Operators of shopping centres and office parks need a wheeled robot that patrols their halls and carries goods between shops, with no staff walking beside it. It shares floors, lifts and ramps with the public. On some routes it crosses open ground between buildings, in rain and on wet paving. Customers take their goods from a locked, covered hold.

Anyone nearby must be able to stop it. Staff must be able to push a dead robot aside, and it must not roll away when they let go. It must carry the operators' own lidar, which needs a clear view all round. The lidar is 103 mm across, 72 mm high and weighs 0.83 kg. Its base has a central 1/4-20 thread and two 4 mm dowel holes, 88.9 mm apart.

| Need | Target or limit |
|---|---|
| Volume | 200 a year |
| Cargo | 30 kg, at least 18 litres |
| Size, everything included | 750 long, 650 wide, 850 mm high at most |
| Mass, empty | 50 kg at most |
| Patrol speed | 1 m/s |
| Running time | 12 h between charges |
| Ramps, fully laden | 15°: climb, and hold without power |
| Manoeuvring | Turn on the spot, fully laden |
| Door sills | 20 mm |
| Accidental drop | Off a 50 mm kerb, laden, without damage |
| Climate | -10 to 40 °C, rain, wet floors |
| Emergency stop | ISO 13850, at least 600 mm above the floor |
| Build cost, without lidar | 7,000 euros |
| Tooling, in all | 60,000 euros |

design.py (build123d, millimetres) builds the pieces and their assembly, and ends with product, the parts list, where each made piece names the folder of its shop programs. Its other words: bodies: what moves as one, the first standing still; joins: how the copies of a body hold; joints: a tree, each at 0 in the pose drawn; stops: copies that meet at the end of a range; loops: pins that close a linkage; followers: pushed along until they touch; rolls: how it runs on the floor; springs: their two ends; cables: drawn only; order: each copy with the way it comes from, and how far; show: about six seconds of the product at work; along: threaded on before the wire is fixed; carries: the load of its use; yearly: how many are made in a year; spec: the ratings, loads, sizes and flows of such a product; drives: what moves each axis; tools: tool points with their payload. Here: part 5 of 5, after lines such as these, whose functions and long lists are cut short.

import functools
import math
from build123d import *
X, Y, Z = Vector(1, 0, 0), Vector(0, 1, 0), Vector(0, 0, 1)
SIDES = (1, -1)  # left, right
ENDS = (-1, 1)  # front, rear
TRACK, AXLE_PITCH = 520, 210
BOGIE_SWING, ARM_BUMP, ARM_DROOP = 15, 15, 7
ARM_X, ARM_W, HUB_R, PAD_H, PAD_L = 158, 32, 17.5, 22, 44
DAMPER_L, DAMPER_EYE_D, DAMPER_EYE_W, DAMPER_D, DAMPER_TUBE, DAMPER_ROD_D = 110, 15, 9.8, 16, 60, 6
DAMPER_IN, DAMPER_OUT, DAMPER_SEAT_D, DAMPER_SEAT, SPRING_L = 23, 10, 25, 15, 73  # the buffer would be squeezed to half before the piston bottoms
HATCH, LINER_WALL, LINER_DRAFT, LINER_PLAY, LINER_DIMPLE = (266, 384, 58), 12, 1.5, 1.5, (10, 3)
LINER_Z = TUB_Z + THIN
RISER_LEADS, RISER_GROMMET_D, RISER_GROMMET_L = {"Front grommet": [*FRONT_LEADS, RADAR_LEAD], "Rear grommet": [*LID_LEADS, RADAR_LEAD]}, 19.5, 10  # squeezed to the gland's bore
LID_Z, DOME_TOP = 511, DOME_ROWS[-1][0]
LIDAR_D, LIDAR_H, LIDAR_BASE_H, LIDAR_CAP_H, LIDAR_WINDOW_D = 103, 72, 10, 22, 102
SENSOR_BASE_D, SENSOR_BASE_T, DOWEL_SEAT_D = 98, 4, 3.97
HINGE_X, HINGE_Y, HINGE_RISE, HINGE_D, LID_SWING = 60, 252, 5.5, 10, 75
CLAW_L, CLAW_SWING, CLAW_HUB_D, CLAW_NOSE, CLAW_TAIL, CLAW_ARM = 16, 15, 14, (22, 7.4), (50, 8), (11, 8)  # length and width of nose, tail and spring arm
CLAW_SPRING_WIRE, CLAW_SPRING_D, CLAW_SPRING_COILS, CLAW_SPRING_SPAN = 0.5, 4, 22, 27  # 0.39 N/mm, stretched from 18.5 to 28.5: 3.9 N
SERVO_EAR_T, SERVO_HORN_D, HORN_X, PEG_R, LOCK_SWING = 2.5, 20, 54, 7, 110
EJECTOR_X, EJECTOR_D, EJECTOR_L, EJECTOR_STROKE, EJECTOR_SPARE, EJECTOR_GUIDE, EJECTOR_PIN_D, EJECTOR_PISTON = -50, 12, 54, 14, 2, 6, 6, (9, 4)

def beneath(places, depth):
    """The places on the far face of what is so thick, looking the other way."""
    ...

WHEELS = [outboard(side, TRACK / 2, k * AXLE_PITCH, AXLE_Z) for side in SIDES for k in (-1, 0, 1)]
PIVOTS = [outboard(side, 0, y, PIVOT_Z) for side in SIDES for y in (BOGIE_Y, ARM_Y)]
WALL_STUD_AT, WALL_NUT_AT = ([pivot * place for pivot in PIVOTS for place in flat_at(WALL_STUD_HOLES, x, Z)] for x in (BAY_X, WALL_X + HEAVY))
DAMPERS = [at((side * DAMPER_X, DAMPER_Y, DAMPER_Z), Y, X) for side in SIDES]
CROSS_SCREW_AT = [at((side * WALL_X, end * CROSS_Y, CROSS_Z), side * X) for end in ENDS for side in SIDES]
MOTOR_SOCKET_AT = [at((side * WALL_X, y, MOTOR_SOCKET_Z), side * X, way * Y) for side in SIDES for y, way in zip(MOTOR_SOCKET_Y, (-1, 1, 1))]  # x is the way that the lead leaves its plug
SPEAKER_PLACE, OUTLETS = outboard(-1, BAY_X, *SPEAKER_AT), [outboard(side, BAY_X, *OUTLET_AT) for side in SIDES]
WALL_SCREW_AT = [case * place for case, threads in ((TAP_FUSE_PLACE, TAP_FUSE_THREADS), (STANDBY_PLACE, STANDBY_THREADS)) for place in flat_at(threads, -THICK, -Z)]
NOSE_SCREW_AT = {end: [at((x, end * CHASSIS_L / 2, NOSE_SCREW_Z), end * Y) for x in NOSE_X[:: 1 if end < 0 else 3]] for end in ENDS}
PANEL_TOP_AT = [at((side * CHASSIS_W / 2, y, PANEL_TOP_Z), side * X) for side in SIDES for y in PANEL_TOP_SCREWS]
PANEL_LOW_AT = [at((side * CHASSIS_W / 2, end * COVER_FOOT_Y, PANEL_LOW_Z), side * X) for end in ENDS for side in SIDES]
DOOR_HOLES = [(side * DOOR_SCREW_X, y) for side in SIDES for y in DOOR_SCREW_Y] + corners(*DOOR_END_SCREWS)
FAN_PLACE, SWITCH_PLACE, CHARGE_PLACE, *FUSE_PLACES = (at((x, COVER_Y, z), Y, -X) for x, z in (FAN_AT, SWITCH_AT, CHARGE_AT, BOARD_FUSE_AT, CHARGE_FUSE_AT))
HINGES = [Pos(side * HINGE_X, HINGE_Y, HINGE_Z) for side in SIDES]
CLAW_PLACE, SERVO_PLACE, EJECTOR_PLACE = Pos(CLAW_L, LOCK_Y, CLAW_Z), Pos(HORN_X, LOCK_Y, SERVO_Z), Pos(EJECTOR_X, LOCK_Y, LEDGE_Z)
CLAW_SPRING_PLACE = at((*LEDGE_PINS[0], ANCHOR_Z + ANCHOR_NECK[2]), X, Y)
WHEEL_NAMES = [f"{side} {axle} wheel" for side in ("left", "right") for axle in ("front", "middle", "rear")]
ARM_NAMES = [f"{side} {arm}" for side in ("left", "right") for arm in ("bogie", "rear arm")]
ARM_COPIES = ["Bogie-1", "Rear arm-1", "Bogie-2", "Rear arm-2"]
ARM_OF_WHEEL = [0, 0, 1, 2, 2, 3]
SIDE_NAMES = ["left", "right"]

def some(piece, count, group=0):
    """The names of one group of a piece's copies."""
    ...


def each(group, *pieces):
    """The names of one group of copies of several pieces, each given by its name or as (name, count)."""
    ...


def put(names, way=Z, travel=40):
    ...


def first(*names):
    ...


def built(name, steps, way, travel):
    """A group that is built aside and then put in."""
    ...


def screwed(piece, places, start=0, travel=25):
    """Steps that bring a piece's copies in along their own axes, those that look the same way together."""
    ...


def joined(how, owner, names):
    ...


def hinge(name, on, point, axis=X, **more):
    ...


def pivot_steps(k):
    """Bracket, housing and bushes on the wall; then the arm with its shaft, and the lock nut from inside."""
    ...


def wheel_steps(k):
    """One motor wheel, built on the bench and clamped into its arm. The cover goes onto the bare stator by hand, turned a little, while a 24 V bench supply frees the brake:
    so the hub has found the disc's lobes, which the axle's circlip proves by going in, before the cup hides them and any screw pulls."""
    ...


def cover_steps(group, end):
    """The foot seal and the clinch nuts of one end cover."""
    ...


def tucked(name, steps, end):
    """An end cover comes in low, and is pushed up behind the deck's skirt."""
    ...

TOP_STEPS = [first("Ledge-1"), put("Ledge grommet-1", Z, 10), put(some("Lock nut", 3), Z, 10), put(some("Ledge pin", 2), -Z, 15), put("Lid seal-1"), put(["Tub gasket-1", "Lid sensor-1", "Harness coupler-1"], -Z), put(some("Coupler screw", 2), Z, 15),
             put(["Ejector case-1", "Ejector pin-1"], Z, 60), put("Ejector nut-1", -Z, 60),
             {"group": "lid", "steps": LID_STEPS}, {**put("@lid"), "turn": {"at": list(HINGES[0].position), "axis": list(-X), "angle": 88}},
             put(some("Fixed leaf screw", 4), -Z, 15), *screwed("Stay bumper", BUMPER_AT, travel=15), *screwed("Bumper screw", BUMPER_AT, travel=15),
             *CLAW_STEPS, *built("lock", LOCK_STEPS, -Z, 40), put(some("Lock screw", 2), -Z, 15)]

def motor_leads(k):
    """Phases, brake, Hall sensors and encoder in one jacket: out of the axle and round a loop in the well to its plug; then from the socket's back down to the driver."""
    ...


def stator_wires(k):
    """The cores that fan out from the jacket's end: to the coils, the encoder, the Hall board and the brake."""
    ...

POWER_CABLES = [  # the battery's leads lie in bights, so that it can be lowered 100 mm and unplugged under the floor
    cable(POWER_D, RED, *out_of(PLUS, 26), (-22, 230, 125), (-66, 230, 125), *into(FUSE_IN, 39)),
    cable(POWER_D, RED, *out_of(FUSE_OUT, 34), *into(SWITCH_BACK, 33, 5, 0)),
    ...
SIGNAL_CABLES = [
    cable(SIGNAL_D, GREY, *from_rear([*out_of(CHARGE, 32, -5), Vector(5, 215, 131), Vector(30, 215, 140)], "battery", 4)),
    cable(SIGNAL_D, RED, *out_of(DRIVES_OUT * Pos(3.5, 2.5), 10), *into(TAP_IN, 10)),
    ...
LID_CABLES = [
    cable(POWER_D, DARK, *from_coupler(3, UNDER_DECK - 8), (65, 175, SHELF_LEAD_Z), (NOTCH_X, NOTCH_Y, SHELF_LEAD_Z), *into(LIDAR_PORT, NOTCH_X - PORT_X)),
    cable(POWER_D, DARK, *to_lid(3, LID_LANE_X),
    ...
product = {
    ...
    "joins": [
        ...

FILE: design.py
        ["Foot seal-1", "Front cover-1", "glue"], *joined("glue", "Rear cover-1", ["Foot seal-2", "Hood gasket-1"]), ["Tub gasket-1", "Ledge-1", "glue"], ["Liner-1", "Service plate-1", "rests"],
        *([f"{name}-1", f"Riser gland-{k + 1}", "press"] for k, name in enumerate(RISER_LEADS)), ["Lid grommet-1", "Lid plate-1", "snap"],
        *joined("glue", "Tray-1", each(0, ("Air filter", 2), ("Well seal", 4), "Air baffle")),
        ["Light strip-1", "Neck-1", "glue"], *joined("glue", "Ledge-1", ["Lid seal-1", "Lid sensor-1"]), *joined("glue", "Lid plate-1", ["Lid magnet-1", "Antenna-1"]),
    ],
    "joints": [
        *(hinge(name, "chassis", (PIVOTS[k] * Pos(Z=ARM_X)).position, range=[-ARM_DROOP, ARM_BUMP] if k % 2 else [-BOGIE_SWING, BOGIE_SWING], holds_by="load") for k, name in enumerate(ARM_NAMES)),
        *(hinge(name, ARM_NAMES[ARM_OF_WHEEL[k]], WHEELS[k].position) for k, name in enumerate(WHEEL_NAMES)),
        *(hinge(f"{side} damper", "chassis", DAMPERS[k].position) for k, side in enumerate(SIDE_NAMES)),
        *({"name": f"{side} damper rod", "type": "slide", "on": f"{side} damper", "moves": f"{side} damper rod", "at": list((DAMPERS[k] * Pos(Z=DAMPER_TUBE)).position), "axis": list(Y), "range": [-DAMPER_IN, DAMPER_OUT]}
          for k, side in enumerate(SIDE_NAMES)),
        hinge("lock", "chassis", SERVO_PLACE.position, Z, range=[0, LOCK_SWING]),
        hinge("claw", "chassis", CLAW_PLACE.position, Z, range=[0, CLAW_SWING]),
        hinge("lid", "chassis", HINGES[0].position, -X, range=[0, LID_SWING], after={"lock": LOCK_SWING}, holds_by=["Hinge fixed leaf-1", "Hinge moving leaf-1"]),
        {"name": "ejector", "type": "slide", "on": "chassis", "moves": "ejector", "at": list(EJECTOR_PLACE.position), "axis": list(Z), "range": [-EJECTOR_SPARE, EJECTOR_STROKE]},
        hinge("lidar", "lid", (0, 0, DOME_TOP + SENSOR_BASE_T + LIDAR_H / 2), Z),
        hinge("fan", "chassis", FAN_PLACE.position, Y),
    ],
    "stops": [
        *({"joint": name, "at": angle, "between": [ARM_COPIES[k], f"Buffer-{2 * k + (1 + (angle > 0) if k < 2 else 2 - (angle > 0))}"]}
          for k, name in enumerate(ARM_NAMES) for angle in ((-ARM_DROOP, ARM_BUMP) if k % 2 else (-BOGIE_SWING, BOGIE_SWING))),
        {"joint": "lid", "at": 0, "between": ["Lid pin-1", "Ledge-1"]}, *({"joint": "lid", "at": LID_SWING, "between": [bumper, "Ledge-1"]} for bumper in some("Stay bumper", 2)),
        {"joint": "claw", "at": 0, "between": ["Lock claw-1", "Ledge pin-2"]},
    ],
    "followers": [{"joint": "ejector", "between": ["Ejector pin-1", "Lid plate-1"], "toward": 1}, {"joint": "claw", "between": ["Lock claw-1", "Claw screw-1", "Lid pin-1"], "toward": -1}],
    "loops": [{"between": [f"{side} damper rod", f"{side} rear arm"], "at": list((DAMPERS[k] * Pos(Z=DAMPER_L)).position), "axis": list(X)} for k, side in enumerate(SIDE_NAMES)],
    "springs": [{"copy": f"Damper spring-{k + 1}", "from": [f"{side} damper", list((DAMPERS[k] * Pos(Z=DAMPER_SEAT)).position)],
                 "to": [f"{side} damper rod", list((DAMPERS[k] * Pos(Z=DAMPER_SEAT + SPRING_L)).position)]} for k, side in enumerate(SIDE_NAMES)]
    + [{"copy": "Claw spring-1", "from": ["chassis", list(CLAW_SPRING_PLACE.position)], "to": ["claw", list((CLAW_SPRING_PLACE * Pos(Z=CLAW_SPRING_SPAN)).position)]}],
    # Gearless hub motors: 5 A gives the rated 4 N m and 12.5 A the peak. With 30 kg aboard, a slope of 15 degrees asks 3.2 N m of each and a turn on the spot 4.0
    # In service they brake electrically, at 0.3 g at most. Without power the six spring brakes give 24 N m: 17.9 hold the full 76 kg on 15 degrees,
    # and an emergency stop is at 0.35 g, where the loaded body would pitch about the bogies at 0.65
    # The lock's servo only frees the claw: with 100 N on the pin and friction of 0.5 on both of the claw's faces it needs 0.3 N m
    # A push of 31 N over the lid's pin, or 37 on the crown, latches it: ejector 23.5, hinges 8.5, seal 13 and claw 2, less 16 of weight
    # The hinges hold the lid open above 40 degrees; let go below that, it falls shut and latches. They open almost freely, so the ejector's 20 N lift the 17 that are left
    "drives": [
        *({"joint": name, "by": each(k, "Stator core", "Magnet ring"), "rated": 4, "peak": 10, "speed": 1200, "brake": True} for k, name in enumerate(WHEEL_NAMES)),
        {"joint": "lock", "by": ["Servo case-1", "Servo horn-1"], "rated": 0.9, "peak": 2.9, "speed": 300},
        {"joint": "lidar", "by": ["Lidar base-1", "Lidar rotor-1"], "rated": 0.01, "peak": 0.03, "speed": 3600},
        {"joint": "fan", "by": ["Fan frame-1", "Fan rotor-1"], "rated": 0.003, "peak": 0.006, "speed": 18000},
    ],
    "rolls": {"along": list(-Y), "wheels": [[name, f"Tyre-{k + 1}"] for k, name in enumerate(WHEEL_NAMES)]},
    "tools": [{"on": "Liner-1", "at": [0, 0, LINER_Z + LINER_WALL], "payload_kg": 30}],
    "carries": [{"on": ["Liner-1"], "newtons": 300}],
    # Each lead ends in a keyed plug or a screw terminal; only the sockets and the motors' plugs are drawn
    # On the power board, plugs that fit each other's sockets have the same pin-out
    # Supply rails
    #   36 V, 42 A at the peak: battery, 50 A fuse, main switch; on through the contactor to the three drivers (6 mm2 trunk, 4 mm2 branches), and through the 5 A fuse beside the switch to the power board
    #   36 V, 0.9 A: the line that precharges and senses the drivers' side of the contactor, through the 2 A tap fuse 40 mm from its terminal and a 0.2 A resettable fuse on the board
    #   19 V, 3 A: power board to the standby battery's charger and to the computer, whose USB port gives 5 V, 1.5 A to the hub, the four cameras and the inertial unit
    #   24 V, 3 A for 0.3 s and then 0.3 A: standby battery, 2 A slow fuse on the board, release button, and over the CAN leads to the drivers' release inputs
    #   12 V, 3 A (2.4 drawn): power board to router, lidar (over its Ethernet lead), two radars, fan, light strip and contactor coil
    #   5 V, 3 A: power board to lid sensor, the 3.3 V logic and, through a 1.5 A resettable fuse, the lock servo, which draws 0.5 A
    #   42 V, 7 A: charge socket, 10 A fuse, the battery's charge port, whose diode leaves the socket dead; the plug's bridge and the pack's SMBus reach the board over the battery lead
    # Drives and inputs
    #   front and middle wheels: the two 15 A channels of the front driver on their side; rear wheels: those of the rear driver; 12.5 A at the peak
    #   each motor's lead also carries its Hall sensors, encoder and brake, which the driver's 24 V output releases; the drivers take their orders from the power board over CAN, and it from the computer over the serial lead
    #   stop button: one contact lies in series with the contactor's coil, the controller's switch and the watchdog's; the other feeds the drivers' enable over the CAN leads. Either cuts the drives and drops the brakes
    #   release button: while it is held, the standby battery frees all six brakes, whatever the state of main battery, key, stop button and controller; let go, they hold again
    #   contactor: it holds itself by its auxiliary contact, so freeing the button starts nothing; on the operator's order the controller precharges the drivers and pulses the start switch
    #   lock servo, lid sensor, radars, fan and light strip: each on its own socket of the power board; speaker: the computer's sound output; antenna: the router
    # Cooling: the fan blows in through louvre and filter (3100 mm2), through the computer's fins, over the board, and out into both wells (3800 mm2): 4 l/s at 31 Pa carry 55 W at a rise of 12 K
    # Baffle and shroud send 70 % of the air through the fins, at 3.4 m/s, so the computer's case stays 16 K over the air that comes in
    "cables": [*POWER_CABLES, *(lead for k in range(6) for lead in motor_leads(k) + stator_wires(k)), *SIGNAL_CABLES, *LID_CABLES],
    "order": [
        first("Tray-1"), put(some("Post stud", 4), -Z, 25), *screwed("Wall stud", beneath(WALL_STUD_AT, 0)), put(some("Tray nut", 6), -Z, 10), put(some("Tray nut", 10)[6:] + some("Door nut", len(DOOR_HOLES)), Z, 10),
        *(step for k in range(2) for step in built(f"cross member {k + 1}", [first(*each(k, "Cross member")), put(each(k, "Battery pad"), -Z)], Z, 60)), *screwed("Cross member screw", CROSS_SCREW_AT, travel=45),
        *(step for k, side in enumerate(SIDES) for step in [put(each(k, "Damper post"), side * X), put(each(k, "Damper post screw"), -side * X, 25)]),
        *(step for k in range(4) for step in pivot_steps(k)),
        *(put(each(k, "Post shoulder screw"), side * X) for k, side in enumerate(SIDES)),
        *screwed("Air filter", beneath(OUTLETS, 0)), put("Speaker-1", X), put(some("Speaker screw", 4), -X, 15), *(put(some("Well seal", 2, k), side * X, 15) for k, side in enumerate(SIDES)),
        put(some("Motor driver", 3), Z, 140), put(some("Driver screw", 12), -Z, 15), put(["Contactor-1", "Fuse holder-1"], Z, 140), put(some("Switchgear screw", 4), -Z, 15),
        put(["Tap fuse-1", "Standby battery-1"], Z, 110), put(some("Wall screw", len(WALL_SCREW_AT)), X, 15),
        *screwed("Motor socket", MOTOR_SOCKET_AT), *screwed("Gland nut", beneath(MOTOR_SOCKET_AT, 0)),
        *(step for k in range(6) for step in wheel_steps(k)), *screwed("Motor plug", MOTOR_SOCKET_AT, travel=70),
        *built("deck", [first("Deck-1"), *screwed("Deck nut", beneath(PANEL_TOP_AT, 0), travel=10)], Z, 90),
        *built("neck", [first("Neck-1"), put("Light strip-1", -Y, 150)], Z, 60), put(some("Deck screw", 6), Z, 50),
        put(some("Riser gland", 2), Z, 60), *({"put": each(k, "Riser nut"), "path": [[0, 0, -45], [0, end * 120, 0]]} for k, end in enumerate(ENDS)), put(["Front grommet-1", "Rear grommet-1"], Z, 50), put("Air baffle-1", Y, 10),
        put(some("Post", 4), Z, 50), *built("tub", [first("Tub-1"), *(put(each(k, "Radar"), -end * Y, 70) for k, end in enumerate(ENDS)), put(some("Radar screw", 4), -Z, 15)], Z, 290),
        *built("electronics", [first("Electronics shelf-1"), put(each(0, ("Board standoff", 4), ("Shroud nut", 2)), -Z, 15), put(["Computer-1", "Router-1"]), put(some("Unit screw", 6), -Z, 15),
                               put("Fin shroud-1", Z, 60), put(some("Shroud screw", 2), Z, 15), put("Power board-1"), put(some("Board screw", 4), Z, 15)], Z, 350),
        put(some("Shelf post", 4), Z, 80), put("Service plate-1", Z, 290), put(some("Service screw", 4), Z, 20), put("Liner-1", Z, 280),
        *built("battery", [first("Battery door-1"), put("Door gasket-1"), put([*some("Door spacer", len(DOOR_HOLES)), "Drain valve-1"], Z, 10), put("Battery cradle-1"), put("Battery-1")], -Z, 100),
        put(some("Door screw", len(DOOR_HOLES)), -Z, 15),
        *tucked("front cover", [first("Front cover-1"), *cover_steps(0, -1)], -1),
        *tucked("rear cover", [first("Rear cover-1"), *cover_steps(1, 1), put(some("Hood nut", 2), -Y, 10), put(["Fan frame-1", "Fan rotor-1"], -Y), put(some("Fan screw", 4), Y), put(some("Fan nut", 4), -Y, 15),
                               put("Hood gasket-1", Y), put("Fan filter-1", Y), put("Fan hood-1", Y), put(some("Hood screw", 2), Y),
                               put(["Main switch-1", "Charge socket-1", "Board fuse-1", "Charge fuse-1"], Y, 50), put(["Switch nut-2", "Socket nut-1", *some("Fuse nut", 2)], -Y, 50), put("Socket cap-1", Y, 10)], 1),
        put(some("Cover screw", 4), -Z, 15), *screwed("Nose screw", NOSE_SCREW_AT[-1] + NOSE_SCREW_AT[1], travel=15),
        put(some("Side panel", 2), Z, 160), *screwed("Panel screw", PANEL_TOP_AT + PANEL_LOW_AT, travel=15),
        # The body's leads were laid in the split glands before the tub and plugged in below before the service plate; their upper ends hang over the rim, and are plugged in while the top is held above it
        {"group": "top", "steps": TOP_STEPS}, {"put": ["@top"], "path": [[0, 0, 60], [0, -110, 0], [0, 0, 140]]},
        put(some("Ledge screw", 4), Z, 25),
    ],
    "show": [
        {"light": True, "seconds": 0.3},
        {"move": {"roll": 500, "lidar": 1080, "fan": 1080}, "seconds": 1.6},
        {"move": {"left rear arm": 12, "right rear arm": 12}, "seconds": 0.5},
        {"move": {"left rear arm": 0, "right rear arm": 0}, "seconds": 0.5},
        {"move": {"lock": LOCK_SWING}, "seconds": 0.4}, {"move": {"lid": LID_SWING}, "seconds": 1}, {"move": {"lock": 0}, "seconds": 0.4}, {"move": {"lid": 0}, "seconds": 1},
        {"move": {"roll": 0, "lidar": 2160, "fan": 2160}, "seconds": 1.4},
    ],
    # The watts are a mean over a patrol. The loads are the cargo on its floor and a skid turn's push on one tyre
    "spec": {"grams": 46000, "volts": 36, "watts": 90, "run_hours": 12,
             "loads": [{"on": "Service plate-1", "newtons": 300, "way": list(-Z)}, {"on": "Axle-1", "newtons": 300, "way": list(-X), "at": [TRACK / 2, -AXLE_PITCH, 0]}]},
}
